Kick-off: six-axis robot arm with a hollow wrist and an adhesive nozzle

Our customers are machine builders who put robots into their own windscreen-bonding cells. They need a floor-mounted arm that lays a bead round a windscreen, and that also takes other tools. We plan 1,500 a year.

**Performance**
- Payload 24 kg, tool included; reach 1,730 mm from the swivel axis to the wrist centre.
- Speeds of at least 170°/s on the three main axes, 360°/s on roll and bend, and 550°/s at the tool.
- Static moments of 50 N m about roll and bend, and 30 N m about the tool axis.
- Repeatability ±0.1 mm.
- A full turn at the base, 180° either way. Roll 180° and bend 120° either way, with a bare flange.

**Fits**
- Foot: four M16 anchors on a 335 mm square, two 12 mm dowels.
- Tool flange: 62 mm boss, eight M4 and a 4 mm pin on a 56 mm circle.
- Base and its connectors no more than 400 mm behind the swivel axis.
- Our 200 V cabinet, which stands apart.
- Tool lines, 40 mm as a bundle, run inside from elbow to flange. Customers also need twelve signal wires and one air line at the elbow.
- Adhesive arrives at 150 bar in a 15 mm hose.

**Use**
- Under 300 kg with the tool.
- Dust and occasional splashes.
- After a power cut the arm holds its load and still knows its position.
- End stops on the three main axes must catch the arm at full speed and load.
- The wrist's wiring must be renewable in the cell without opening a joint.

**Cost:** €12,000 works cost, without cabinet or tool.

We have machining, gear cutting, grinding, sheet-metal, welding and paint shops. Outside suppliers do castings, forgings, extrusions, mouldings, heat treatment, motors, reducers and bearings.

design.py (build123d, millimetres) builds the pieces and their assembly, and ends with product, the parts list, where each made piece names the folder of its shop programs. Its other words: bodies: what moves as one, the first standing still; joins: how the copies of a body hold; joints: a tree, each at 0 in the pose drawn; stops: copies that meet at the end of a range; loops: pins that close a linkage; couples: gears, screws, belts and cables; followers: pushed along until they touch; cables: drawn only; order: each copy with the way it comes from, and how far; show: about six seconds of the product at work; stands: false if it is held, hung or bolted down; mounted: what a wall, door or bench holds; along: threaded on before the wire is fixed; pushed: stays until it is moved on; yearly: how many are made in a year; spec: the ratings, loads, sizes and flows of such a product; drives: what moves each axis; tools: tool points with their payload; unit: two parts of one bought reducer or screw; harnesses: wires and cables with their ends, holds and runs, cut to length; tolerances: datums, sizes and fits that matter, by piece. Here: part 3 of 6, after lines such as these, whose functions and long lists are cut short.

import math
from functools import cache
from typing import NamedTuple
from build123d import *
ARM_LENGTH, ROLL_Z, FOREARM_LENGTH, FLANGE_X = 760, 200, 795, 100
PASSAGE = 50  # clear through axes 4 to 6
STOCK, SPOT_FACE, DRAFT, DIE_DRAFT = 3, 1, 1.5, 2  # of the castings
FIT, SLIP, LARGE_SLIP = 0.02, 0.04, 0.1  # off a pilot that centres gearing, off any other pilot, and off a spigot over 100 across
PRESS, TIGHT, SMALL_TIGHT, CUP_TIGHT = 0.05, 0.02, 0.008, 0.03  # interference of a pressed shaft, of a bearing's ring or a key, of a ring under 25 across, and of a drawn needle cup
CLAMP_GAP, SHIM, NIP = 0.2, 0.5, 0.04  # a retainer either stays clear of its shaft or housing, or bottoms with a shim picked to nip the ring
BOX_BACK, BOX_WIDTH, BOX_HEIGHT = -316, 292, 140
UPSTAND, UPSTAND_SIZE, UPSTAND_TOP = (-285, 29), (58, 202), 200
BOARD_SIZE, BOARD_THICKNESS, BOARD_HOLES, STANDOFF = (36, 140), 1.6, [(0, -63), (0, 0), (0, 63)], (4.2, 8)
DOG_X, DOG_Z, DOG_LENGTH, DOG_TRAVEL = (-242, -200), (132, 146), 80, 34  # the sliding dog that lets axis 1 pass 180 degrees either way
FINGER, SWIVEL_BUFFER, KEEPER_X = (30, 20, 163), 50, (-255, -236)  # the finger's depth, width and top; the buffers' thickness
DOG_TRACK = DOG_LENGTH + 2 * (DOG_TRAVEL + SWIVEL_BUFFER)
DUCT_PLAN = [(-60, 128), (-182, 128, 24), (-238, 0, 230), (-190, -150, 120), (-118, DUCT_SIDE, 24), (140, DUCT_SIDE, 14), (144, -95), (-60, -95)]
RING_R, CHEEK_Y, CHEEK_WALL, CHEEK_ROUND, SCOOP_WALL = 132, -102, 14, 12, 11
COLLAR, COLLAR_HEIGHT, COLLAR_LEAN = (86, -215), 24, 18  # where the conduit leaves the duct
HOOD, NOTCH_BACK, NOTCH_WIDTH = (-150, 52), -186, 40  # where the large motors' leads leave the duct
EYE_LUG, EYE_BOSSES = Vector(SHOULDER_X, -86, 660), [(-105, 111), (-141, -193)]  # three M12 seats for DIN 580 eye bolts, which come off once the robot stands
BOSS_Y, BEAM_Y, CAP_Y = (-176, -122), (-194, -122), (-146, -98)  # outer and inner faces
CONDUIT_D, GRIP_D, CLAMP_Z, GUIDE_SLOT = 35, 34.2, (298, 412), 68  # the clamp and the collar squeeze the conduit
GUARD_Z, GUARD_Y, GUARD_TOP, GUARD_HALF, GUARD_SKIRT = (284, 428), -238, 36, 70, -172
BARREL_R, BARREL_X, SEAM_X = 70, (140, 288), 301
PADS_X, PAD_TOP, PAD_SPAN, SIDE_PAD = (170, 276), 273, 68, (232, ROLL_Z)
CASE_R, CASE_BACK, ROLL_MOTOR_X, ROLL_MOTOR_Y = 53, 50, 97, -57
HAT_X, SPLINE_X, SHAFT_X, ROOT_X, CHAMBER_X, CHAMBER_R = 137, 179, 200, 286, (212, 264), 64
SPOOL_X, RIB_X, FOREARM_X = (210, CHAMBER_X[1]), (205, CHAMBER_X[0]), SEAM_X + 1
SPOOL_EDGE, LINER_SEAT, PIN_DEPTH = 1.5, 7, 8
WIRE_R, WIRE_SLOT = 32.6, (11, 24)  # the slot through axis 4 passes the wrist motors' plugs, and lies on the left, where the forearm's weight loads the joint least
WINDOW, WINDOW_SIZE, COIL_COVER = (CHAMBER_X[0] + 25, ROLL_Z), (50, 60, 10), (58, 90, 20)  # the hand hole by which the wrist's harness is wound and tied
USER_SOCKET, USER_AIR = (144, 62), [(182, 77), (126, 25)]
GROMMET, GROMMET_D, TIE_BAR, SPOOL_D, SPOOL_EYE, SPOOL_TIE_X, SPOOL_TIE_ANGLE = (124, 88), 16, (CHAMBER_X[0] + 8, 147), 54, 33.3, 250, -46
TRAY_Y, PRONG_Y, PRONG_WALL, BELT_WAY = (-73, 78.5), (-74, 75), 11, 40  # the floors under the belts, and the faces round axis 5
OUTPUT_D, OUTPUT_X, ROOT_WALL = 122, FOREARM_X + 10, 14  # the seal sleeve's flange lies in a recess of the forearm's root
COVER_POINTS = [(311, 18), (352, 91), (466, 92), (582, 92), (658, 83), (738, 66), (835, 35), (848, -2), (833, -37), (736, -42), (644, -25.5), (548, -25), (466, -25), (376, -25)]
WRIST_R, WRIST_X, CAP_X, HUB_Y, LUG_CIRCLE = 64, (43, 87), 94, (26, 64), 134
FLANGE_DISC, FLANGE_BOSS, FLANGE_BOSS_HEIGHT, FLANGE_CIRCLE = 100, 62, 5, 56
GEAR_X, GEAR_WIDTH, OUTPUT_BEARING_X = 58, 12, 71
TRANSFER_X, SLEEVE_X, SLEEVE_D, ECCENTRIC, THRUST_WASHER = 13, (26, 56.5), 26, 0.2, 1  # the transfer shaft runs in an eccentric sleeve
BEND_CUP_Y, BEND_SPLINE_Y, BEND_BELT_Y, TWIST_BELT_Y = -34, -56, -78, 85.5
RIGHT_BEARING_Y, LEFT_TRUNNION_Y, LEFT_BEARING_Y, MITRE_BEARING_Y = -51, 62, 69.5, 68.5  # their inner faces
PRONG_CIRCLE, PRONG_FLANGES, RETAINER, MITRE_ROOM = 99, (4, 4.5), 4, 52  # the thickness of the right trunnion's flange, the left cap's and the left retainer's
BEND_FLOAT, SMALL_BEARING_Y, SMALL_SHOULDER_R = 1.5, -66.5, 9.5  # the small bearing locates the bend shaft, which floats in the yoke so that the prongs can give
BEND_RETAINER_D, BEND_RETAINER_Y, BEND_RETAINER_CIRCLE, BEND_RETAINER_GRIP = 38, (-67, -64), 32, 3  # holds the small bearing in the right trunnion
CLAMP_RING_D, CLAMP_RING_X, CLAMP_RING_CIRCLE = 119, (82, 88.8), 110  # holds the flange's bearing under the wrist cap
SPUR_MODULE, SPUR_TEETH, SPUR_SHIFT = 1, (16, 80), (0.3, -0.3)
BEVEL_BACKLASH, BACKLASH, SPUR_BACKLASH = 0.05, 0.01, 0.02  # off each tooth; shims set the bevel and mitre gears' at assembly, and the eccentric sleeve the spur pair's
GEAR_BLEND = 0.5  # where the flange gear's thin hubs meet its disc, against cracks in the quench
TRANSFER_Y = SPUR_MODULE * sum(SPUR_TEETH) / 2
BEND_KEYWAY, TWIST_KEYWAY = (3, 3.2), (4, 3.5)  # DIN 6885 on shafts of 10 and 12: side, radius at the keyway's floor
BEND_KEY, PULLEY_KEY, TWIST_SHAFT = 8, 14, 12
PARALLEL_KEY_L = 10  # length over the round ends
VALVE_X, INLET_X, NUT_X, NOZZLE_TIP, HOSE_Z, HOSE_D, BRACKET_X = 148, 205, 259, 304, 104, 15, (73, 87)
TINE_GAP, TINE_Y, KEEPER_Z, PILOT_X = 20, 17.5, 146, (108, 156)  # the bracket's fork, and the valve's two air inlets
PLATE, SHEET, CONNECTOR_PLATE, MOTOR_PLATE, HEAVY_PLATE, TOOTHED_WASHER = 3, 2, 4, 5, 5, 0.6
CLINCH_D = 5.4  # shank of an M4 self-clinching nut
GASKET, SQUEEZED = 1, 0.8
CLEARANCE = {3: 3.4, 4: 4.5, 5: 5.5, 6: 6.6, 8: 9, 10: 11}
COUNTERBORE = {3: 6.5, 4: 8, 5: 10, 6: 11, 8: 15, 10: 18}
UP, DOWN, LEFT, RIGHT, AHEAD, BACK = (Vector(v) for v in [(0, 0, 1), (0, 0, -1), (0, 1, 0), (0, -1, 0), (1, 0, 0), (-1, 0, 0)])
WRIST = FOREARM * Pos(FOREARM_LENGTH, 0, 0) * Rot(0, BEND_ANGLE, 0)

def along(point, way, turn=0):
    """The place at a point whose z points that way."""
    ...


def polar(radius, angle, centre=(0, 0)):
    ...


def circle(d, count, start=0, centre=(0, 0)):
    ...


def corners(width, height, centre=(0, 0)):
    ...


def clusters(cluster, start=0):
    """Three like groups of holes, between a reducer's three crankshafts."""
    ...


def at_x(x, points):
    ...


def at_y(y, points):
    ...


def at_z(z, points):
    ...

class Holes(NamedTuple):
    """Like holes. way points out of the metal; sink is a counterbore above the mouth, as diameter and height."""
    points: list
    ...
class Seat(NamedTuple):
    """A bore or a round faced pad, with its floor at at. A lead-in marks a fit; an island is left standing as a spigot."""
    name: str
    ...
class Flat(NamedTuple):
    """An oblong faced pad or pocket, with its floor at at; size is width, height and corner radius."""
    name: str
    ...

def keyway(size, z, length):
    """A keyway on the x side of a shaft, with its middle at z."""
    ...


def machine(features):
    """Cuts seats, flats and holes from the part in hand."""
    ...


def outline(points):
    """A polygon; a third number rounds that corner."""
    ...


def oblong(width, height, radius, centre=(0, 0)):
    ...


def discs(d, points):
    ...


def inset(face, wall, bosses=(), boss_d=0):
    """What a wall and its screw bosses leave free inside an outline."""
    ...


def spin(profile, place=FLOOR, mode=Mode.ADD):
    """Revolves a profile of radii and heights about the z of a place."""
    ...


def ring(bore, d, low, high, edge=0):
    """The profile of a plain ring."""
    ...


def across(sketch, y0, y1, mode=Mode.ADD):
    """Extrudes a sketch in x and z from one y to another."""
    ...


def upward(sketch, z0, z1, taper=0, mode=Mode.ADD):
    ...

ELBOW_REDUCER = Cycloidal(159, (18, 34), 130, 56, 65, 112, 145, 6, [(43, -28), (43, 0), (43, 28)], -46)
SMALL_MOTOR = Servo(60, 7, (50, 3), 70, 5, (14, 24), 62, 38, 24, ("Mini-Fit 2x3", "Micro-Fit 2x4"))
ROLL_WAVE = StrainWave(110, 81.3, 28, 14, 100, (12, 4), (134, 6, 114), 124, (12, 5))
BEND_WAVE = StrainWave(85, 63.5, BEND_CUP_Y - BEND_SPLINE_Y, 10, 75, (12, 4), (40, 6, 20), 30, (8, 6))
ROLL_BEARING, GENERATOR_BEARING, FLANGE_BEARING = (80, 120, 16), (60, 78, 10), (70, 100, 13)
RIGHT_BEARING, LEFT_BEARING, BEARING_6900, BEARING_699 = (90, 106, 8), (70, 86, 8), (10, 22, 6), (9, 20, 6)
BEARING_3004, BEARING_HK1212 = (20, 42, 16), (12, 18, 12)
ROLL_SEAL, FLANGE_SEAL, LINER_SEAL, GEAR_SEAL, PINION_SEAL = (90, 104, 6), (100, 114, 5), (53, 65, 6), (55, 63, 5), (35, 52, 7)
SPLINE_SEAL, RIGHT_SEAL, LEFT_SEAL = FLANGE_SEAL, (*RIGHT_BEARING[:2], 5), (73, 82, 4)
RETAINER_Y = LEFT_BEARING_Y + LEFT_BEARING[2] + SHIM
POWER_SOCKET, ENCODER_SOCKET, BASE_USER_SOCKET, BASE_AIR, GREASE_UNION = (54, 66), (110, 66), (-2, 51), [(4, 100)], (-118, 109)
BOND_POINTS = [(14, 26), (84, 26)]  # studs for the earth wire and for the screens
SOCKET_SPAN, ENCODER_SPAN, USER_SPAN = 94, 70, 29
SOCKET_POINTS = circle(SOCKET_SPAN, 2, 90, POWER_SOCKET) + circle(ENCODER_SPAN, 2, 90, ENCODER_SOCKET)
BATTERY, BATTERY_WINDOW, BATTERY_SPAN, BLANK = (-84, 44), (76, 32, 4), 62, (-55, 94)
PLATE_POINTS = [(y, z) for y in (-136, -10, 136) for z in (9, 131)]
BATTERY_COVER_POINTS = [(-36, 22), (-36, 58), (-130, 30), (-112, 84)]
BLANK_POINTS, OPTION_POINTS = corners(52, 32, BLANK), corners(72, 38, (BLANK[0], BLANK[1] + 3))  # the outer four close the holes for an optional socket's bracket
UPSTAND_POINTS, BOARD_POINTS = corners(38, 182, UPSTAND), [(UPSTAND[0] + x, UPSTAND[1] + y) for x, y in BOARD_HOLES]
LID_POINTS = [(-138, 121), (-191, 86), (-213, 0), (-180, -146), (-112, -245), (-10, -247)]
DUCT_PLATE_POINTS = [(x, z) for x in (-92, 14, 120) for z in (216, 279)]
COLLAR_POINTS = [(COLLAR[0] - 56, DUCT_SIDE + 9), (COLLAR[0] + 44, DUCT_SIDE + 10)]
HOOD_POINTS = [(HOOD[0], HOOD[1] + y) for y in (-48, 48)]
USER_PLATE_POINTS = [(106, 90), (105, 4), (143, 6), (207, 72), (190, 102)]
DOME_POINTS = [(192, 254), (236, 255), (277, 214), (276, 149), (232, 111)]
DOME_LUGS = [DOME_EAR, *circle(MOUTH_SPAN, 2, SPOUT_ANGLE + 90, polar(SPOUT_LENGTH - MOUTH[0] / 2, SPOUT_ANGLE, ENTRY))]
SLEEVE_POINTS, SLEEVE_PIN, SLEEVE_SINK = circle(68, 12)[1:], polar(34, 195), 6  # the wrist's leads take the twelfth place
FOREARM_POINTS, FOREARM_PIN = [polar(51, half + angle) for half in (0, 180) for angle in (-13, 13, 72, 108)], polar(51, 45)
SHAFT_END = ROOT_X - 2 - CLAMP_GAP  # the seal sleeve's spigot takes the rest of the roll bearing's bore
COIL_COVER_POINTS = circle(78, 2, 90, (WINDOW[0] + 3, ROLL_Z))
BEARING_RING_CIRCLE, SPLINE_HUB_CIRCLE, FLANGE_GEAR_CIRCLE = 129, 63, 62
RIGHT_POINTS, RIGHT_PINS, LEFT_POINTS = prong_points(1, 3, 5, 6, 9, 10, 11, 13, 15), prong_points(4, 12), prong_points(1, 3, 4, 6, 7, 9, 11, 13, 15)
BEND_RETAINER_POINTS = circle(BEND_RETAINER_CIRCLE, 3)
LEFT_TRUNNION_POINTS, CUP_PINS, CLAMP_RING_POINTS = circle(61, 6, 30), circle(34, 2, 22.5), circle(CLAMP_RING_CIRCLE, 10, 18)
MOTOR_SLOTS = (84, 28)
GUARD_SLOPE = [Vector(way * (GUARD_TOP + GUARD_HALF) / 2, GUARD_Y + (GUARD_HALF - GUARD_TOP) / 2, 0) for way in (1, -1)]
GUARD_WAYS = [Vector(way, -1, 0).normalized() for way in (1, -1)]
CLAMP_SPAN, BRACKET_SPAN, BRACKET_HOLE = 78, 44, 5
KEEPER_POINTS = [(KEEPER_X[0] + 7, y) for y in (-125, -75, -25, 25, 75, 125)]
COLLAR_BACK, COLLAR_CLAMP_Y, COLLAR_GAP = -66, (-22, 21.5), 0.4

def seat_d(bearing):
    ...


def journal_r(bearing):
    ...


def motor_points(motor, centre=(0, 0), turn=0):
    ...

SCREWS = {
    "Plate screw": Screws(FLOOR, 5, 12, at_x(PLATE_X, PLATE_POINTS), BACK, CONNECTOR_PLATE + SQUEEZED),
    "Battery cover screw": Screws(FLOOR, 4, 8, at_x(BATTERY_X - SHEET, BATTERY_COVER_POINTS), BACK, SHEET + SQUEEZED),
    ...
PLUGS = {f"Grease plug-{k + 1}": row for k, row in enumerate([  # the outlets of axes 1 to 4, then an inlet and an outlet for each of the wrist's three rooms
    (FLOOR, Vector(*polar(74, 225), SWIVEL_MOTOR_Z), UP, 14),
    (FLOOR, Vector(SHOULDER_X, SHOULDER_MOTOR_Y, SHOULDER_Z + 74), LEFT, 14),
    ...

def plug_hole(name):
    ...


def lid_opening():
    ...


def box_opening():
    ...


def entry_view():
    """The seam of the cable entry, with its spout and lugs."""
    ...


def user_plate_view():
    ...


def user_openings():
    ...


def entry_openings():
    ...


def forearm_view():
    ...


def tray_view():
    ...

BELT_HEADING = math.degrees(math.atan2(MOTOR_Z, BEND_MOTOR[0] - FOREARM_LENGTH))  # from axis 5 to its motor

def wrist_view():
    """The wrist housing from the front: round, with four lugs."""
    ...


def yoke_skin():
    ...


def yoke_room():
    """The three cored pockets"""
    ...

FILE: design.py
YOKE_CUTS = [
    Seat("front face", (WRIST_X[1], 0, 0), AHEAD, 156, 3),
    Seat("clamp ring's seat", (CLAMP_RING_X[0], 0, 0), AHEAD, CLAMP_RING_D + 1, WRIST_X[1] - CLAMP_RING_X[0]),
    Seat("output bearing seat", (OUTPUT_BEARING_X, 0, 0), AHEAD, seat_d(FLANGE_BEARING), CLAMP_RING_X[0] - OUTPUT_BEARING_X, lead=0.5),
    Seat("gear room", (54, 0, 0), AHEAD, 90, 17),
    Seat("seal seat", (48, 0, 0), AHEAD, GEAR_SEAL[1], 6, lead=0.5),
    Seat("passage", (WRIST_X[0] - 1, 0, 0), AHEAD, 57, 6),
    Seat("sleeve seat", (SLEEVE_X[0], TRANSFER_Y, ECCENTRIC), AHEAD, SLEEVE_D, WRIST_X[1] - SLEEVE_X[0], lead=0.3),
    Holes([Vector(SLEEVE_X[0], TRANSFER_Y, 0)], AHEAD, 23, 4),
    SCREWS["Clamp ring screw"].tapped(),
    SCREWS["Wrist cap screw"].tapped(),
    Seat("right hub", (0, -HUB_Y[1], 0), RIGHT, 119, 3),
    Seat("right bearing seat", (0, RIGHT_BEARING_Y, 0), RIGHT, seat_d(RIGHT_BEARING), HUB_Y[1] + RIGHT_BEARING_Y, lead=0.5),
    Seat("spline room", (0, RIGHT_BEARING_Y + 2, 0), RIGHT, 101, 2),
    Seat("flexspline face", (0, BEND_CUP_Y, 0), RIGHT, 68, 15),
    Seat("pilot bearing seat", (0, BEND_CUP_Y + 3, 0), RIGHT, seat_d(BEARING_699), 3, lead=0.3),
    Seat("relief", (0, BEND_CUP_Y + 3 + BEND_FLOAT, 0), RIGHT, 16, BEND_FLOAT),
    SCREWS["Bend cup screw"].tapped(9),
    Holes(at_y(BEND_CUP_Y, CUP_PINS), RIGHT, 3, 5, "ream", False),
    Seat("left hub", (0, HUB_Y[1], 0), LEFT, 104, 3),
    Seat("mitre room", (0, 29, 0), LEFT, MITRE_ROOM, HUB_Y[1] - 29, lead=0.3),
    Flat("notch for the sleeve's tommy bar", (SLEEVE_X[0], TRANSFER_Y + 10, 0), LEFT, (13, 14, 3.3), 6),
    SCREWS["Left trunnion screw"].tapped(),
    Holes([Vector(sum(SLEEVE_X) / 2, TRANSFER_Y, 24)], UP, 6, 12, "tap", sink=(COUNTERBORE[4], 12)),
    *[Flat("pad", way * WRIST_R + AHEAD * 80, way, (32, 68, 6), 3) for way in (UP, DOWN)],
    SCREWS["Bracket screw"].tapped(),
    SCREWS["Tube block screw"].tapped(),
    *[holes for name, row in PLUGS.items() if row[0] is WRIST for holes in plug_hole(name)],
]


def make_yoke():
    with BuildPart() as yoke:
        add(yoke_skin())
        add(yoke_room(), mode=Mode.SUBTRACT)
        machine(YOKE_CUTS)
    return yoke.part


# ---------------------------------------------------------------- Turned pieces: radius, height and chamfer
def lead_slot(top, depth):
    return Flat("lead slot", (WIRE_R, 0, top - depth), UP, (*WIRE_SLOT, WIRE_SLOT[0] / 2 - 0.1), depth)


ROLL_FLANGE, ROLL_SHOULDER, ROLL_JOURNAL = 84, SPOOL_X[1] - SHAFT_X, (ROOT_X - ROLL_BEARING[2] - SHAFT_X, SHAFT_END - SHAFT_X)
ROLL_SHAFT = [(LINER_SEAL[0] / 2, 0, 0.5), ((ROLL_FLANGE - FIT) / 2, 0, 0.5), ((ROLL_FLANGE - FIT) / 2, SPOOL_X[0] - SHAFT_X, SPOOL_EDGE), (SPOOL_D / 2, SPOOL_X[0] - SHAFT_X), (SPOOL_D / 2, ROLL_SHOULDER),
              (50, ROLL_SHOULDER, SPOOL_EDGE), (50, ROLL_JOURNAL[0] - 1.5, 0.5), (45, ROLL_JOURNAL[0] - 1.5), (45, ROLL_JOURNAL[0], 0.5), (journal_r(ROLL_BEARING), ROLL_JOURNAL[0]),
              (journal_r(ROLL_BEARING), ROLL_JOURNAL[1], 0.5), (PASSAGE / 2, ROLL_JOURNAL[1], 0.5), (PASSAGE / 2, LINER_SEAT), (LINER_SEAL[0] / 2, LINER_SEAT)]
ROLL_SHAFT_CUTS = [Holes(at_z(0, circle(SPLINE_HUB_CIRCLE, 12, 15)), DOWN, 4, 6.5, "tap", False), Holes(at_z(ROLL_JOURNAL[1], SLEEVE_POINTS), UP, 5, 10, "tap", False),
                   lead_slot(ROLL_JOURNAL[1], ROLL_JOURNAL[1] - ROLL_SHOULDER + 0.5), Holes(at_z(ROLL_JOURNAL[1], [SLEEVE_PIN]), UP, 5, PIN_DEPTH, "ream", False)]
LINER = ring(PASSAGE, LINER_SEAL[0] + PRESS, 0, SHAFT_X + LINER_SEAT - CASE_BACK, 0.4)
SPIGOT_X = SHAFT_END + CLAMP_GAP  # the seal sleeve clamps the roll bearing's inner ring, is a hard track for the roll seal, and carries the forearm on its flange
SEAL_TRACK, SLEEVE_TOP, SPIGOT_R = (ROOT_X - SPIGOT_X, FOREARM_X - SPIGOT_X), OUTPUT_X - SPIGOT_X, (ROLL_BEARING[0] - FIT) / 2
SEAL_SLEEVE = [(PASSAGE / 2, 0, 0.5), (SPIGOT_R, 0, 0.3), (SPIGOT_R, SEAL_TRACK[0]), (ROLL_SEAL[0] / 2, SEAL_TRACK[0], 0.5), (ROLL_SEAL[0] / 2, SEAL_TRACK[1], 1),
               ((OUTPUT_D - LARGE_SLIP) / 2, SEAL_TRACK[1], 0.5), ((OUTPUT_D - LARGE_SLIP) / 2, SLEEVE_TOP, 0.5), (PASSAGE / 2, SLEEVE_TOP, 0.5)]
SEAL_SLEEVE_CUTS = [Holes(at_z(SLEEVE_TOP - SLEEVE_SINK, SLEEVE_POINTS), UP, CLEARANCE[5], SLEEVE_TOP - SLEEVE_SINK, sink=(9, SLEEVE_SINK)), lead_slot(SLEEVE_TOP, SLEEVE_TOP + 0.5),
                    Holes(at_z(SLEEVE_TOP, FOREARM_POINTS), UP, 6, OUTPUT_X - FOREARM_X, "tap"), Holes(at_z(SLEEVE_TOP, [FOREARM_PIN]), UP, 5, PIN_DEPTH, "ream", False),
                    Holes(at_z(SLEEVE_TOP, [FOREARM_PIN]), UP, 4.8, OUTPUT_X - FOREARM_X), Holes(at_z(0, [SLEEVE_PIN]), DOWN, 5, PIN_DEPTH + 1, "ream", False)]
HUB_X = SPLINE_X - 3  # the spline hub centres the circular spline and the generator's front bearing, and is centred on the roll shaft
SPLINE_HUB = [(ROLL_WAVE.d / 2, 0, 0.3), (56.5, 0, 0.3), (56.5, 14, 0.5), (SPLINE_SEAL[0] / 2, 14), (SPLINE_SEAL[0] / 2, 26, 1.5), (ROLL_FLANGE / 2, 26, 0.3), (ROLL_FLANGE / 2, SHAFT_X - HUB_X), (27, SHAFT_X - HUB_X),
              (27, 19.5), (36.5, 19.5), (36.5, 14.5 + SHIM), ((GENERATOR_BEARING[1] + FIT) / 2, 14.5 + SHIM), ((GENERATOR_BEARING[1] + FIT) / 2, 4, 0.5), (43, 4), (43, 3), (ROLL_WAVE.d / 2, 3)]
SPLINE_HUB_CUTS = [Holes(at_z(3, circle(ROLL_WAVE.circle, 12)), DOWN, 4, 7.5, "tap", False), Holes(at_z(19.5, circle(SPLINE_HUB_CIRCLE, 12, 15)), DOWN, CLEARANCE[4], 4.5)]
RING_NOSE = BARREL_X[1] - ROOT_X - SHIM + NIP
BEARING_RING = [(53, 0), ((ROLL_BEARING[1] - LARGE_SLIP) / 2, 0, 0.3), ((ROLL_BEARING[1] - LARGE_SLIP) / 2, RING_NOSE), (BARREL_R, RING_NOSE, 0.5), (BARREL_R, RING_NOSE + 12, 0.5),
                (ROLL_SEAL[1] / 2, RING_NOSE + 12, 0.5), (ROLL_SEAL[1] / 2, RING_NOSE + 5.5), (48, RING_NOSE + 5.5), (48, 1), (53, 1)]
BEARING_RING_CUTS = [Holes(at_z(RING_NOSE + 7, circle(BEARING_RING_CIRCLE, 12, 15)), UP, CLEARANCE[4], 7, sink=(COUNTERBORE[4], 6))]
DISC_R, LOBE_D, RIGHT_JOURNAL = 47.3, 8, (RIGHT_BEARING[0] - FIT) / 2  # the right trunnion floats in its bearing; the left bearing locates the wrist both ways
BLANK_R, RIGHT_SEAT = (PRONG_CIRCLE + LOBE_D + 1) / 2, RIGHT_BEARING_Y - PRONG_Y[0]
RIGHT_TOP, RIGHT_WEB = RIGHT_SEAT + PRONG_FLANGES[0], RIGHT_BEARING_Y - BEND_RETAINER_Y[0]
RIGHT_TRUNNION = [(BEND_WAVE.d / 2, 0, 0.5), (RIGHT_JOURNAL, 0, 0.5), (RIGHT_JOURNAL, RIGHT_SEAT), (BLANK_R, RIGHT_SEAT), (BLANK_R, RIGHT_TOP), (40.5, RIGHT_TOP, 0.5), (40.5, 22.5),
                  (SMALL_SHOULDER_R, 22.5), (SMALL_SHOULDER_R, 21.5), ((BEARING_6900[1] + FIT) / 2, 21.5), ((BEARING_6900[1] + FIT) / 2, RIGHT_WEB, 0.3),
                  (33.5, RIGHT_WEB), (33.5, 15), (BEND_WAVE.d / 2, 15)]
RIGHT_TRUNNION_CUTS = [Flat("belt's way", (*polar(42, BELT_HEADING), 22.5), UP, (28, BELT_WAY, 6.5), PRONG_FLANGES[0] + 0.5, BELT_HEADING), Holes(at_z(22.5, circle(BEND_WAVE.circle, 12)), UP, 4, 7.5, "tap"),
                       Holes(at_z(RIGHT_TOP, RIGHT_POINTS), UP, CLEARANCE[4], PRONG_FLANGES[0]), Holes(at_z(RIGHT_TOP, RIGHT_PINS), UP, 4, PRONG_FLANGES[0], "ream"),
                       Holes(at_z(RIGHT_WEB + BEND_RETAINER_GRIP, BEND_RETAINER_POINTS), UP, CLEARANCE[3], BEND_RETAINER_GRIP, sink=(COUNTERBORE[3], 4))]
BEND_RETAINER_TOP, BEND_RETAINER_LIP = (BEND_RETAINER_Y[1] - y for y in (BEND_RETAINER_Y[0], SMALL_BEARING_Y))
BEND_RETAINER = [(SMALL_SHOULDER_R, 0, 0.3), (BEND_RETAINER_D / 2, 0, 0.3), (BEND_RETAINER_D / 2, BEND_RETAINER_TOP, 0.3), (BEARING_6900[1] / 2 + CLAMP_GAP, BEND_RETAINER_TOP),
                 (BEARING_6900[1] / 2 + CLAMP_GAP, BEND_RETAINER_LIP), (SMALL_SHOULDER_R, BEND_RETAINER_LIP)]  # bottoms on the trunnion's web, and takes the generator's inward thrust
BEND_RETAINER_CUTS = [Holes(at_z(BEND_RETAINER_TOP, BEND_RETAINER_POINTS), UP, 3, BEND_RETAINER_TOP, "tap")]
LEFT_JOURNAL = (LEFT_BEARING_Y - LEFT_TRUNNION_Y, RETAINER_Y - LEFT_TRUNNION_Y)
LEFT_TRUNNION = [(seat_d(BEARING_3004) / 2, 0, 0.5), ((MITRE_ROOM - FIT) / 2, 0, 0.3), ((MITRE_ROOM - FIT) / 2, 2), (LEFT_SEAL[0] / 2, 2, 0.5), (LEFT_SEAL[0] / 2, LEFT_JOURNAL[0]),
                 (journal_r(LEFT_BEARING), LEFT_JOURNAL[0]), (journal_r(LEFT_BEARING), LEFT_JOURNAL[1], 0.3), (25, LEFT_JOURNAL[1]), (25, 24, 0.5), (18, 24), (18, 22.5),
                 (seat_d(BEARING_3004) / 2, 22.5)]  # screwed to the yoke, so that one body carries both mitre gears
LEFT_TRUNNION_CUTS = [Holes(at_z(LEFT_JOURNAL[1], LEFT_TRUNNION_POINTS), UP, CLEARANCE[4], RETAINER_Y - HUB_Y[1])]
LEFT_RETAINER = [(25 + LARGE_SLIP / 2, 0, 0.5), (37.3, 0), (37.3, 1.3), (34.5, 1.3), (34.5, RETAINER, 0.3), (25 + LARGE_SLIP / 2, RETAINER, 0.3)]  # nips the left bearing's inner ring
LEFT_RETAINER_CUTS = [Holes(at_z(0, LEFT_TRUNNION_POINTS), DOWN, CLEARANCE[4], RETAINER)]
LEFT_CAP_POINTS, CAP_BORE = [(x, -z) for x, z in LEFT_POINTS], (LEFT_BEARING[1] + SLIP) / 2
LEFT_CAP = [(CAP_BORE, 0, 0.3), (BLANK_R, 0), (BLANK_R, PRONG_FLANGES[1]), (41.4, PRONG_FLANGES[1]), (41.4, RETAINER_Y - PRONG_Y[1]), (CAP_BORE, RETAINER_Y - PRONG_Y[1])]  # nips its outer ring
LEFT_CAP_CUTS = [Holes(at_z(0, LEFT_CAP_POINTS), DOWN, CLEARANCE[4], PRONG_FLANGES[1])]
CLAMP_RING_TOP, CLAMP_RING_LIP = (x - CLAMP_RING_X[0] for x in (CLAMP_RING_X[1], OUTPUT_BEARING_X + FLANGE_BEARING[2] + SHIM - NIP))
CLAMP_RING = [((FLANGE_BEARING[1] + SLIP) / 2, 0, 0.3), ((CLAMP_RING_D - LARGE_SLIP) / 2, 0, 0.3), ((CLAMP_RING_D - LARGE_SLIP) / 2, CLAMP_RING_TOP, 0.3), (46, CLAMP_RING_TOP, 0.5), (46, CLAMP_RING_LIP),
              ((FLANGE_BEARING[1] + SLIP) / 2, CLAMP_RING_LIP)]
CLAMP_RING_CUTS = [Holes(at_z(SCREWS["Clamp ring screw"].grip, CLAMP_RING_POINTS), UP, CLEARANCE[3], SCREWS["Clamp ring screw"].grip, sink=(6, 4))]
SMALL_JOURNAL, PILOT_JOURNAL, PILOT_SHOULDER = journal_r(BEARING_6900), (BEARING_699[0] - FIT) / 2, BEARING_699[2] + BEND_FLOAT
BEND_SHAFT = [(0, 0), (PILOT_JOURNAL, 0, 0.5), (PILOT_JOURNAL, PILOT_SHOULDER), (5.5, PILOT_SHOULDER), (5.5, 15), (6.5, 15), (6.5, 17), (SMALL_JOURNAL, 17), (SMALL_JOURNAL, 50.5, 0.3), (0, 50.5)]
BEND_SHAFT_CUTS = [keyway(BEND_KEYWAY, z, BEND_KEY) for z in (23.5, 45.8)]
TRANSFER_TEETH, FLANGE_GEAR_TEETH, TRANSFER_COLLAR = (45, 57.3), (11, 11 + GEAR_WIDTH), SLEEVE_X[1] + THRUST_WASHER + SLIP - TRANSFER_X
PINION_R, WHEEL_R = (SPUR_MODULE * (teeth / 2 + 1 + shift) for teeth, shift in zip(SPUR_TEETH, SPUR_SHIFT))

TRANSFER_SHAFT = [(0, 0), (TWIST_SHAFT / 2, 0, 0.5), (TWIST_SHAFT / 2, TRANSFER_COLLAR), (7, TRANSFER_COLLAR), (7, TRANSFER_TEETH[0]), (PINION_R, TRANSFER_TEETH[0]), (PINION_R, TRANSFER_TEETH[1]), (0, TRANSFER_TEETH[1])]
TRANSFER_SHAFT_CUTS = [keyway(TWIST_KEYWAY, 6.5, PARALLEL_KEY_L)]
SLEEVE_LENGTH = SLEEVE_X[1] - SLEEVE_X[0]
ECCENTRIC_SLEEVE = [(8, 0), ((SLEEVE_D - FIT) / 2, 0, 0.3), ((SLEEVE_D - FIT) / 2, SLEEVE_LENGTH, 0.3), (8, SLEEVE_LENGTH)]  # turned by a tommy bar until the spur pair's play is gone, then clamped
ECCENTRIC_SLEEVE_CUTS = [Seat("bearing seat", (0, -ECCENTRIC, -0.5), UP, BEARING_HK1212[1] - CUP_TIGHT, SLEEVE_LENGTH + 0.5, lead=0.3), Holes([Vector(SLEEVE_D / 2, 0, 3.5)], AHEAD, 3, 2, through=False)]
GENERATOR_SPACER = ring(60.2, 65, 0, 47)
FLANGE_GEAR = [(PASSAGE / 2, 0, 0.5), (GEAR_SEAL[0] / 2, 0, 0.8), (GEAR_SEAL[0] / 2, FLANGE_GEAR_TEETH[0], GEAR_BLEND), (WHEEL_R, FLANGE_GEAR_TEETH[0]), (WHEEL_R, FLANGE_GEAR_TEETH[1]), (38, FLANGE_GEAR_TEETH[1]), (38, 24),
               (28 - FIT / 2, 24, GEAR_BLEND), (28 - FIT / 2, 28, 0.5), (PASSAGE / 2, 28, 0.5)]
FLANGE_GEAR_CUTS = [Holes(at_z(24, circle(FLANGE_GEAR_CIRCLE, 8, -180 / SPUR_TEETH[1])), UP, CLEARANCE[3], GEAR_WIDTH + 1)]
FLANGE_JOURNAL, FLANGE_LENGTH = FLANGE_BEARING[2] - CLAMP_GAP, FLANGE_X - OUTPUT_BEARING_X - CLAMP_GAP
FLANGE = [(28, 0, 0.5), (journal_r(FLANGE_BEARING), 0, 0.5), (journal_r(FLANGE_BEARING), FLANGE_JOURNAL), (40, FLANGE_JOURNAL), (40, FLANGE_JOURNAL + 5.5), (FLANGE_DISC / 2, FLANGE_JOURNAL + 5.5, 0.5),
          (FLANGE_DISC / 2, FLANGE_LENGTH - FLANGE_BOSS_HEIGHT, 0.5), (FLANGE_BOSS / 2, FLANGE_LENGTH - FLANGE_BOSS_HEIGHT), (FLANGE_BOSS / 2, FLANGE_LENGTH, 0.3), (PASSAGE / 2, FLANGE_LENGTH, 0.3), (PASSAGE / 2, 4.5), (28, 4.5)]
FLANGE_PIN = (0, FLANGE_CIRCLE / 2)
FLANGE_CUTS = [Holes(at_z(0, circle(FLANGE_GEAR_CIRCLE, 8)), DOWN, 3, 8, "tap", False),
               Holes(at_z(FLANGE_LENGTH, circle(FLANGE_CIRCLE, 8, 22.5)), UP, 4, 8, "tap", False), Holes(at_z(FLANGE_LENGTH, [FLANGE_PIN]), UP, 4, 6, "ream", False)]
TOOL_ADAPTER = [((FLANGE_BOSS + SLIP) / 2, 0, 0.5), (35, 0, 0.5), (35, 10, 0.5), (23, 10), (23, 51, 1), (12.5, 51, 0.5), (12.5, 4), ((FLANGE_BOSS + SLIP) / 2, 4)]
TOOL_ADAPTER_CUTS = [Holes(at_z(10, circle(FLANGE_CIRCLE, 8, 22.5)), UP, CLEARANCE[4], 6), Holes(at_z(10, [FLANGE_PIN]), UP, 4.2, 6), Holes([Vector(23, 0, 38)], AHEAD, 6, 11, "tap")]
NOZZLE = [(4, 0), (7, 0, 0.5), (7, 13), (5.5, 15), (3.5, NOZZLE_TIP - NUT_X), (2.5, NOZZLE_TIP - NUT_X), (2.5, 12.7), (3.4, 12.4), (3.4, 10), (4, 10)]


def turned(profile, cuts=()):
    with BuildPart() as piece:
        spin(profile)
        if cuts:
            machine(cuts)
    return piece.part


def tooth_half(module, teeth, radius, backlash, shift=0):
    """Half the angle of an involute tooth at a radius, in radians."""
    def involute(r):
        angle = math.acos(min(1, module * teeth / 2 * math.cos(math.radians(20)) / r))
        return math.tan(angle) - angle
    return (module * (math.pi / 2 + 2 * shift * math.tan(math.radians(20))) - backlash) / (module * teeth) + involute(module * teeth / 2) - involute(radius)


def tooth_gaps(teeth, shift, low, high):
    """Cuts spur teeth into the blank in hand; a tooth stands on x."""
    radii = [SPUR_MODULE * (teeth / 2 + shift + height) for height in (-1.25, -0.8, -0.55, -0.2, 0.2, 0.7, 1.25)]
    flank = [polar(r, 180 / teeth - math.degrees(tooth_half(SPUR_MODULE, teeth, r, SPUR_BACKLASH, shift))) for r in radii]
    with BuildSketch() as gap:
        with BuildLine():
            one, other = Spline(*flank), Spline(*[(x, -y) for x, y in flank])
            Line(one @ 0, other @ 0)
            Line(one @ 1, other @ 1)
        make_face()
    extrude([Pos(0, 0, low) * Rot(0, 0, (k + 0.5) * 360 / teeth) * gap.face() for k in range(teeth)], high - low, mode=Mode.SUBTRACT)


def make_roll_shaft():
    return turned(ROLL_SHAFT, ROLL_SHAFT_CUTS)


def make_liner():
    return turned(LINER)


def make_seal_sleeve():
    return turned(SEAL_SLEEVE, SEAL_SLEEVE_CUTS)


def make_spline_hub():
    return turned(SPLINE_HUB, SPLINE_HUB_CUTS)


def make_bearing_ring():
    return turned(BEARING_RING, BEARING_RING_CUTS)


def make_generator_spacer():
    return turned(GENERATOR_SPACER)


def lobed_view(points):
    """A flange whose lobes lie between the bosses of the cover's screws."""
    with BuildSketch() as view:
        Circle(DISC_R)
        add(discs(LOBE_D, points))
        fillet([v for v in view.vertices() if abs(Vector(v).length - DISC_R) < 0.01 and abs(v.Y) > 1], 2.4)
    return view.face()


def lobed(profile, points, cuts):
    with BuildPart() as piece:
        spin(profile)
        upward(lobed_view(points), 0, 30, mode=Mode.INTERSECT)
        machine(cuts)
    return piece.part


def make_right_trunnion():
    return lobed(RIGHT_TRUNNION, RIGHT_POINTS + RIGHT_PINS, RIGHT_TRUNNION_CUTS)


def make_bend_retainer():
    return turned(BEND_RETAINER, BEND_RETAINER_CUTS)


def make_left_trunnion():
    return turned(LEFT_TRUNNION, LEFT_TRUNNION_CUTS)


def make_left_retainer():
    return turned(LEFT_RETAINER, LEFT_RETAINER_CUTS)


def make_left_cap():
    return lobed(LEFT_CAP, LEFT_CAP_POINTS, LEFT_CAP_CUTS)


def make_clamp_ring():
    return turned(CLAMP_RING, CLAMP_RING_CUTS)


def make_bend_shaft():
    return turned(BEND_SHAFT, BEND_SHAFT_CUTS)


def make_eccentric_sleeve():
    return turned(ECCENTRIC_SLEEVE, ECCENTRIC_SLEEVE_CUTS)


def make_flange():
    return turned(FLANGE, FLANGE_CUTS)


def make_tool_adapter():
    return turned(TOOL_ADAPTER, TOOL_ADAPTER_CUTS)


def make_nozzle():
    return turned(NOZZLE)


def make_transfer_shaft():
    with BuildPart() as shaft:
        spin(TRANSFER_SHAFT)
        tooth_gaps(SPUR_TEETH[0], SPUR_SHIFT[0], *TRANSFER_TEETH)
        machine(TRANSFER_SHAFT_CUTS)
    return shaft.part


def make_flange_gear():
    with BuildPart() as gear:
        spin(FLANGE_GEAR)
        tooth_gaps(SPUR_TEETH[1], SPUR_SHIFT[1], *FLANGE_GEAR_TEETH)
        machine(FLANGE_GEAR_CUTS)
    return gear.part


# ---------------------------------------------------------------- Clamps, brackets and other small pieces
CAP_HEIGHT, CLAMP_WIDTH, BRACKET_WIDTH, PIPE_D = CAP_X - WRIST_X[1], 24, BRACKET_X[1] - BRACKET_X[0], TINE_GAP - 0.2
WRIST_CAP_CUTS = [  # it carries only the seal, and is centred on the clamp ring
    Seat("pilot", (0, 0, CAP_HEIGHT - FLANGE_SEAL[2]), DOWN, CLAMP_RING_D, CAP_HEIGHT - FLANGE_SEAL[2]),
    Seat("seal seat", (0, 0, 1), UP, FLANGE_SEAL[1], CAP_HEIGHT - 1, lead=0.3),
    Holes(at_z(3, circle(LUG_CIRCLE, 4, 45)), UP, CLEARANCE[4], 3, sink=(COUNTERBORE[4], 5)),
]
CLAMP_STOCK, CLAMP_PARTING = 1.5, Plane.XY.offset(CLAMP_WIDTH / 2)
CLAMP_CUTS = [
    Flat("feet", UP * CLAMP_WIDTH / 2, LEFT, (2 * GUARD_HALF, CLAMP_WIDTH + 8, 6), STOCK),
    Holes(at_y(-32, circle(CLAMP_SPAN, 2, 0, (0, CLAMP_WIDTH / 2))), RIGHT, CLEARANCE[5], 32, sink=(COUNTERBORE[5], 13)),
    *[Holes([point + Vector(0, -BEAM_Y[0], CLAMP_WIDTH / 2)], way, 6, 9, "tap", False) for point, way in zip(GUARD_SLOPE, GUARD_WAYS)],
]
COLLAR_WAY = UP.rotate(Axis.Y, COLLAR_LEAN)  # the conduit aims at axis 2
COLLAR_BORE = Seat("conduit bore", UP * COLLAR_HEIGHT / 2 - COLLAR_WAY * 19, COLLAR_WAY, GRIP_D, 40)
COLLAR_HOLES = [Holes(at_z(COLLAR_HEIGHT, [(x - COLLAR[0], y - COLLAR[1])]), UP, CLEARANCE[6], COLLAR_HEIGHT) for x, y in COLLAR_POINTS]
COLLAR_CLAMP_POINTS = [(y, COLLAR_HEIGHT / 2) for y in COLLAR_CLAMP_Y]
COLLAR_CAP_CUTS = [COLLAR_HOLES[0], Holes(at_x(COLLAR_BACK, COLLAR_CLAMP_POINTS), BACK, CLEARANCE[5], -COLLAR_BACK)]
COLLAR_CUTS = [COLLAR_HOLES[1], Holes(at_x(0, COLLAR_CLAMP_POINTS), BACK, 5, 16, "tap", False)]
DOG_WIDTH, DOG_HEIGHT, FINGER_HEIGHT = DOG_X[1] - DOG_X[0] - 0.2, DOG_Z[1] - DOG_Z[0] - 0.2, FINGER[2] - DOG_Z[0]
STOP_DOG_CUTS = [*[Flat("finger's flank", (0, way * (FINGER[1] / 2 + 20), DOG_HEIGHT), UP, (DOG_WIDTH + 20, 40, 8.5), 18) for way in (-1, 1)],
                 Flat("room for the keeper", (DOG_WIDTH / 2 - FINGER[0] - 10, 0, DOG_HEIGHT), UP, (20, 44, 8.5), 18)]
BRACKET_CUTS = [Holes(at_y(8, circle(BRACKET_SPAN, 2, 0, (0, BRACKET_HOLE))), LEFT, CLEARANCE[5], 8),
                Holes([Vector(-TINE_Y, KEEPER_Z - WRIST_R, BRACKET_WIDTH / 2)], BACK, CLEARANCE[5], TINE_Y - TINE_GAP / 2),
                Holes([Vector(TINE_GAP / 2, KEEPER_Z - WRIST_R, BRACKET_WIDTH / 2)], BACK, 5, TINE_Y - TINE_GAP / 2, "tap")]
TUBE_BLOCK_CUTS = [Holes(at_z(BRACKET_WIDTH, [(0, 8)]), UP, 9, BRACKET_WIDTH), Holes(at_y(12, circle(BRACKET_SPAN, 2, 0, (0, BRACKET_HOLE))), LEFT, CLEARANCE[5], 12)]


def symmetric(half):
    return outline(half + [(-x, *rest) for x, *rest in reversed(half)])


def clamp_view(slot=CONDUIT_D):
    top, slope, depth = GUARD_Y - BEAM_Y[0], GUARD_HALF - GUARD_TOP - 6, GRIP_D if slot == CONDUIT_D else CONDUIT_D + 2
    return symmetric([(slot / 2, -depth, CONDUIT_D / 2 - 0.5), (slot / 2, CLAMP_STOCK), (GUARD_HALF - 6, CLAMP_STOCK), (GUARD_HALF - 6, top + slope, 6), (GUARD_TOP, top, 6)])


def collar_view():
    return outline([(0, -40), (54, -40, 8), (54, 27, 8), (0, 27)])


def collar_cap_view():
    return outline([(COLLAR_BACK, -40, 8), (-COLLAR_GAP, -40), (-COLLAR_GAP, 27), (COLLAR_BACK, 27, 1)])


def stop_dog_view():
    return oblong(DOG_WIDTH, DOG_LENGTH, 2)


def bracket_view():
    fork = TINE_GAP / 2
    return symmetric([(29, 0), (29, 8, 1), (13, 8, 4.5), (13, 18, 20), (TINE_Y, 28, 20), (TINE_Y, 92, 2), (fork, 92, 2), (fork, HOSE_Z - WRIST_R - fork, PIPE_D / 2)])


def tube_block_view():
    return symmetric([(29, 0), (29, 12, 2), (14, 12, 6), (8, 17, 6)])


def milled(view, height, cuts):
    with BuildPart() as piece:
        extrude(view, height)
        machine(cuts)
    return piece.part


def make_wrist_cap():
    return milled(wrist_view(), CAP_HEIGHT, WRIST_CAP_CUTS)


def clamp_casting(slot=CONDUIT_D):
    """A saddle, drafted both ways from its middle."""
    with BuildPart() as casting:
        extrude(CLAMP_PARTING * clamp_view(slot), CLAMP_WIDTH / 2, taper=DIE_DRAFT)
        mirror(about=CLAMP_PARTING)
    return casting.part


def make_conduit_clamp(slot=CONDUIT_D):
    with BuildPart() as clamp:
        add(clamp_casting(slot))
        machine(CLAMP_CUTS)
    return clamp.part


def make_conduit_guide():  # lets the conduit swing as the elbow bends
    return make_conduit_clamp(GUIDE_SLOT)


def make_conduit_collar():
    return milled(collar_view(), COLLAR_HEIGHT, [COLLAR_BORE, *COLLAR_CUTS])


def make_collar_cap():
    return milled(collar_cap_view(), COLLAR_HEIGHT, [COLLAR_BORE, *COLLAR_CAP_CUTS])


def make_stop_dog():
    return milled(stop_dog_view(), FINGER_HEIGHT, STOP_DOG_CUTS)


def make_tool_bracket():
    return milled(bracket_view(), BRACKET_WIDTH, BRACKET_CUTS)


def make_tube_block():
    return milled(tube_block_view(), BRACKET_WIDTH, TUBE_BLOCK_CUTS)


# ---------------------------------------------------------------- Sheet pieces
GUARD_LINE = [(-GUARD_HALF, GUARD_SKIRT), (-GUARD_HALF, GUARD_Y + GUARD_HALF - GUARD_TOP), (-GUARD_TOP, GUARD_Y), (GUARD_TOP, GUARD_Y),
              (GUARD_HALF, GUARD_Y + GUARD_HALF - GUARD_TOP), (GUARD_HALF, GUARD_SKIRT)]
GUARD_TIE_HOLES = [point for span in (32, 96) for point in corners(40, span, (0, sum(GUARD_Z) / 2))]
HOOD_HEIGHT, HOOD_LENGTH, HOOD_TIE = 36, 64, 56
HOOD_LINE = [(58, 0), (32, 0), (16, HOOD_HEIGHT), (-16, HOOD_HEIGHT), (-32, 0), (-58, 0)]
GUARD_HOLES = [SCREWS["Front guard screw"].clear(), SCREWS["Rear guard screw"].clear(), Holes(at_y(GUARD_Y - PLATE, GUARD_TIE_HOLES), RIGHT, 5, PLATE)]
HOOD_HOLES = [Holes(at_y(SHEET, [(y - HOOD[1], HOOD_LENGTH / 2) for _, y in HOOD_POINTS]), LEFT, CLEARANCE[4], SHEET),
              Holes(at_y(HOOD_HEIGHT + SHEET, circle(14, 2, 0, (0, HOOD_TIE))), LEFT, 6, SHEET)]
SUPPORT_WIDTH, SUPPORT_HEIGHT, SUPPORT_TOE, SUPPORT_BACK = 40, 62, 18, -10  # toe and back count from its screws
SUPPORT_LINE, SUPPORT_HOSE, SUPPORT_TUBE = [(SUPPORT_TOE, 0), (SUPPORT_BACK, 0), (SUPPORT_BACK, SUPPORT_HEIGHT)], (-6, 32), (9, 46)
SUPPORT_HOLES = [Holes(at_y(HEAVY_PLATE, circle(PAD_SPAN, 2, 90)), LEFT, CLEARANCE[6], HEAVY_PLATE),
                 *[Holes([Vector(SUPPORT_BACK, height, -y)], BACK, d, HEAVY_PLATE) for (y, height), d in [(SUPPORT_HOSE, HOSE_D + 2), (SUPPORT_TUBE, 10)]]]
CONNECTOR_PLATE_TAPS = [
    Holes(at_z(CONNECTOR_PLATE, BATTERY_COVER_POINTS + BLANK_POINTS + OPTION_POINTS + SOCKET_POINTS), UP, 4, CONNECTOR_PLATE, "tap"),
    Holes(at_z(CONNECTOR_PLATE, BOND_POINTS), UP, 5, CONNECTOR_PLATE, "tap"),
    Holes(at_z(CONNECTOR_PLATE, corners(USER_SPAN, USER_SPAN, BASE_USER_SOCKET)), UP, 3, CONNECTOR_PLATE, "tap")]
USER_PLATE_TAPS = [Holes(at_z(PLATE, corners(USER_SPAN, USER_SPAN, USER_SOCKET)), UP, 3, PLATE, "tap")]
MOTOR_PLATE_TAPS = [Holes(at_z(MOTOR_PLATE, motor_points(SMALL_MOTOR)), UP, 5, MOTOR_PLATE, "tap")]


def cut_sheet(view, thickness, openings, taps=()):
    with BuildPart() as sheet:
        with BuildSketch():
            add(view)
            for opening in openings:
                add(opening, mode=Mode.SUBTRACT)
        extrude(amount=thickness)
        if taps:
            machine(taps)
    return sheet.part


def bend_radius(thickness):
    return max(4, 1.3 * thickness)


def bent_section(line, thickness):
    """A strip that lies to the right of a line and is bent at its corners."""
    ways = [(Vector(b) - Vector(a)).normalized() for a, b in zip(line, line[1:])]
    near, far = [], []
    for point, before, after in zip(line, ways[:1] + ways, ways + ways[-1:]):
        other, turn = Vector(point) + (before + after).cross(UP) * thickness / (1 + before.dot(after)), before.cross(after).Z
        near.append((*point, bend_radius(thickness) + thickness * (turn < 0)) if abs(turn) > 0.01 else point)
        far.append((other.X, other.Y, bend_radius(thickness) + thickness * (turn > 0))[:len(near[-1])])
    return outline(near + far[::-1])


def connector_plate_view():
    return oblong(BOX_WIDTH, BOX_HEIGHT - 4, 5, (0, BOX_HEIGHT / 2))


def make_connector_plate():
    openings = [discs(CLEARANCE[5], PLATE_POINTS), discs(27, [BASE_USER_SOCKET]), discs(20.5, BASE_AIR), oblong(*BATTERY_WINDOW, BATTERY), oblong(40, 26, 4, BLANK),
                discs(12.5, [GREASE_UNION]), oblong(32, SOCKET_SPAN - 14, 3, POWER_SOCKET), oblong(32, ENCODER_SPAN - 14, 3, ENCODER_SOCKET)]
    return cut_sheet(connector_plate_view(), CONNECTOR_PLATE, openings, CONNECTOR_PLATE_TAPS)


def battery_cover_view():
    return outline([(-28, 15, 4), (-28, 66, 4), (-98, 66, 4), (-98, 92, 4), (-138, 92, 4), (-138, 24, 4), (-129, 15, 4)])


def make_battery_cover():
    return cut_sheet(battery_cover_view(), SHEET, [discs(CLEARANCE[4], BATTERY_COVER_POINTS), discs(CLEARANCE[3], circle(BATTERY_SPAN, 2, 0, BATTERY))])


def make_blanking_plate():
    return cut_sheet(oblong(62, 44, 4, BLANK), SHEET, [discs(CLEARANCE[4], BLANK_POINTS)])


def base_lid_view():
    return oblong(UPSTAND_SIZE[0] - 4, UPSTAND_SIZE[1] - 4, 5, UPSTAND)


def make_base_lid():
    return cut_sheet(base_lid_view(), SHEET, [discs(CLEARANCE[4], UPSTAND_POINTS), discs(STANDOFF[0], BOARD_POINTS)])


def make_encoder_board():  # joins the six encoders to their socket and their backup battery
    return cut_sheet(oblong(*BOARD_SIZE, 3), BOARD_THICKNESS, [discs(3.2, BOARD_HOLES)])


def make_duct_lid():
    right, left = (HOOD[1] + way * NOTCH_WIDTH / 2 for way in (-1, 1))
    near, far, front, back = COLLAR[1] - 20, COLLAR[1] + 20, 141, COLLAR[0] - 42  # both notches open forward, so the lid slides round the fitted harness
    view = outline([(-90, 128, 4), *DUCT_PLAN[1:6], (front, near, 2), (back, near, 19), (back, far, 19), (front, far, 2), (143, CHEEK_Y - 2, 4), (-90, CHEEK_Y - 2, 10),
                    (-90, right, 4), (NOTCH_BACK, right, 12), (NOTCH_BACK, left, 12), (-90, left, 4)])
    return cut_sheet(view, SHEET, [discs(CLEARANCE[5], LID_POINTS), discs(CLEARANCE[6], COLLAR_POINTS), discs(CLINCH_D, HOOD_POINTS), discs(13, EYE_BOSSES)])


def make_dog_keeper():
    return cut_sheet(oblong(KEEPER_X[1] - KEEPER_X[0], DOG_TRACK + 18, 4, (sum(KEEPER_X) / 2, 0)), HEAVY_PLATE, [discs(CLEARANCE[6], KEEPER_POINTS)])


def make_carrier_ring():
    return cut_sheet(discs(108, [(0, 0)]), HEAVY_PLATE, [discs(66.5, [(0, 0)]), discs(CLEARANCE[10], clusters(ELBOW_REDUCER.cluster))])


def make_coil_cover():  # its notch lets the wrist's leads into the chamber
    (left, low), _, (right, high), _ = corners(*COIL_COVER[:2], WINDOW)
    x, z, radius = TIE_BAR[0] + 10, ROLL_Z - WINDOW_SIZE[1] / 2 - 3, COIL_COVER[2]
    view = outline([(left, z + 4, 2), (left + 6, z, 2), (x, z, 4), (x, low, 2), (right, low, radius), (right, high, radius), (left, high, radius)])
    return cut_sheet(view, SHEET, [discs(CLEARANCE[4], COIL_COVER_POINTS)])


def make_duct_plate():
    return cut_sheet(oblong(228, 77, 5, (14, 247.5)), SHEET, [discs(CLEARANCE[5], DUCT_PLATE_POINTS)])


def make_user_plate():
    return cut_sheet(user_plate_view(), PLATE, [discs(CLEARANCE[4], USER_PLATE_POINTS), discs(27, [USER_SOCKET]), discs(20.5, USER_AIR)], USER_PLATE_TAPS)


def make_motor_plate():  # its slots tension the belt
    slots = [oblong(8, CLEARANCE[4], 2.2, point) for point in corners(*MOTOR_SLOTS)]
    view = symmetric([(30, -30, 4), (34, -21, 4), (50, -21, 4), (50, 21, 4), (34, 21, 4), (30, 30, 4)])
    return cut_sheet(view, MOTOR_PLATE, [discs(SMALL_MOTOR.spigot[0] + 0.3, [(0, 0)]), *slots], MOTOR_PLATE_TAPS)


def make_plate_gasket():
    return cut_sheet(connector_plate_view(), GASKET, [box_opening(), discs(CLEARANCE[5], PLATE_POINTS)])


def make_battery_gasket():
    return cut_sheet(battery_cover_view(), GASKET, [oblong(*BATTERY_WINDOW, BATTERY), discs(CLEARANCE[4], BATTERY_COVER_POINTS)])


def make_lid_gasket():
    return cut_sheet(base_lid_view(), GASKET, [lid_opening(), discs(CLEARANCE[4], UPSTAND_POINTS)])


def make_user_gasket():
    return cut_sheet(user_plate_view(), GASKET, [user_openings(), discs(CLEARANCE[4], USER_PLATE_POINTS)])


def make_dome_gasket():
    return cut_sheet(entry_view(), GASKET, [*entry_openings(), discs(CLEARANCE[5], DOME_POINTS + DOME_LUGS)])

def make_cover_gasket():
    return cut_sheet(inset(forearm_view(), 1.3), GASKET, [tray_view(), discs(CLEARANCE[4], COVER_POINTS)])


def make_guard():
    with BuildPart() as guard:
        upward(bent_section(GUARD_LINE, PLATE), *GUARD_Z)
        machine(GUARD_HOLES)
    return guard.part


def support_foot():
    """Its two ears reach back beside the bend, each behind a relief slot."""
    slot, end = SUPPORT_WIDTH / 2 + HEAVY_PLATE, PAD_SPAN / 2 + 9
    half = [(3, slot, 2), (SUPPORT_BACK + 1, slot, 3), (SUPPORT_BACK + 1, end, 5), (SUPPORT_TOE, end, 12)]
    return outline(half + [(x, -z, *rest) for x, z, *rest in reversed(half)])


def make_hose_support():
    """An upright plate, bent up from its foot."""
    with BuildPart() as support:
        extrude(bent_section(SUPPORT_LINE, HEAVY_PLATE), SUPPORT_WIDTH / 2, both=True)
        across(support_foot(), 0, HEAVY_PLATE)
        machine(SUPPORT_HOLES)
    return support.part


def make_lead_hood():
    with BuildPart() as hood:
        extrude(bent_section(HOOD_LINE, SHEET), HOOD_LENGTH)
        machine(HOOD_HOLES)
    return hood.part


# ---------------------------------------------------------------- Bought: servo motors
# The flange's face lies on z = 0, the shaft points down, and the sockets look along x.
def prism(across_flats, sides, low, high, mode=Mode.ADD):
    radius = across_flats / 2 / math.cos(math.pi / sides)
    upward(outline(circle(2 * radius, sides, 180 / sides)), low, high, mode=mode)


def block(x, y, z, mode=Mode.ADD):
    upward(outline([(x[0], y[0]), (x[1], y[0]), (x[1], y[1]), (x[0], y[1])]), *z, mode=mode)


def key(motor, low, high, play=0, mode=Mode.ADD):
    """A DIN 6885 key on the motor's shaft, or its keyway."""
    half, height = (3, 2.5) if motor.shaft[0] > 17 else (2.5, 2)
    block((0, motor.shaft[0] / 2 + height + 10 * play), (-half - play, half + play), (low, high), mode)


SOCKETS = {  # how far the mouth lies from the motor's axis; a round socket's thread and length, or a pocket's depth, width and height
    "M23 6": (80, 23, 24), "M12 8": (58, 12, 24), "M12 power 6": (41, 12, 16), "M8 8": (37, 8, 14), "Mini-Fit 2x3": (29.5, 9.5, 14.3, 10.1), "Micro-Fit 2x4": (28, 6.5, 13.4, 7.4)}


def sockets(motor):
    """The mouths of the power socket and the encoder socket."""
    heights = motor.stator + motor.brake / 2 + 3 * (motor.square < 100), motor.stator + motor.brake + motor.encoder / 2
    return [Vector(SOCKETS[plug][0], 0, z) for plug, z in zip(motor.plugs, heights)]


def socket(motor, which):
    mouth, (_, *size) = sockets(motor)[which], SOCKETS[motor.plugs[which]]
    if len(size) == 2:
        r, length = size[0] / 2, size[1]
        spin([(0, -length), (r + 3, -length), (r + 3, -length / 2 - 1), (r, -length / 2 - 1), (r, 0, 0.5), (0, 0)], along(mouth, AHEAD))
    else:
        extrude(along(mouth, AHEAD) * outline(corners(*size[1:])), -size[0], mode=Mode.SUBTRACT)


def servo_stator(motor):
    half, shaft, start = motor.square / 2, motor.shaft[0] / 2 + SLIP, motor.gearhead + motor.flange
    with BuildPart() as stator:
        with BuildSketch():
            Rectangle(motor.square, motor.square)
            Circle(motor.circle / 2 + motor.screw + 1.5, mode=Mode.INTERSECT)
            add(discs(CLEARANCE[motor.screw], motor_points(motor)), mode=Mode.SUBTRACT)
        extrude(amount=motor.flange)
        spin(ring(0, motor.spigot[0] - SLIP, -motor.spigot[1], 1, 0.5))
        prism(motor.square - 3, 8, motor.flange, motor.stator)
        prism(motor.square, 8, start + 8, motor.stator - 4)  # the laminations
        spin([(0, -10), (shaft, -10), (shaft, start), (0.55 * half, start), (0.55 * half, motor.stator), (0, motor.stator)], mode=Mode.SUBTRACT)
        if motor.gearhead:
            spin(ring(0, 42, 8, motor.gearhead - 4), mode=Mode.SUBTRACT)
    return stator.part


def servo_shaft(motor, top):
    d, length = motor.shaft
    spin([(0, -length), (d / 2, -length, 0.5), (d / 2, top), (0, top)])
    key(motor, 2 - length, -motor.spigot[1] - 3)


def shaft_thread(motor):
    return Holes([Vector(0, 0, -motor.shaft[1])], DOWN, motor.tapped, 14, "tap", False)


def servo_rotor(motor):
    half, end = motor.square / 2, motor.stator + motor.brake
    with BuildPart() as rotor:
        if motor.gearhead:
            spin(ring(0, motor.shaft[0], 14, end + 8))  # ends in the sun gear
        else:
            servo_shaft(motor, end + 8)
        spin(ring(0, 1.1 * half - 1.5, motor.gearhead + motor.flange + 0.1, motor.stator - 0.1))  # magnets
        spin(ring(0, 1.3 * half, motor.stator + 9, motor.stator + 13))  # brake disc
        spin(ring(0, 0.8 * half, end + 6, end + 8))  # code disc
        if motor.tapped:
            machine([shaft_thread(motor)])
    return rotor.part
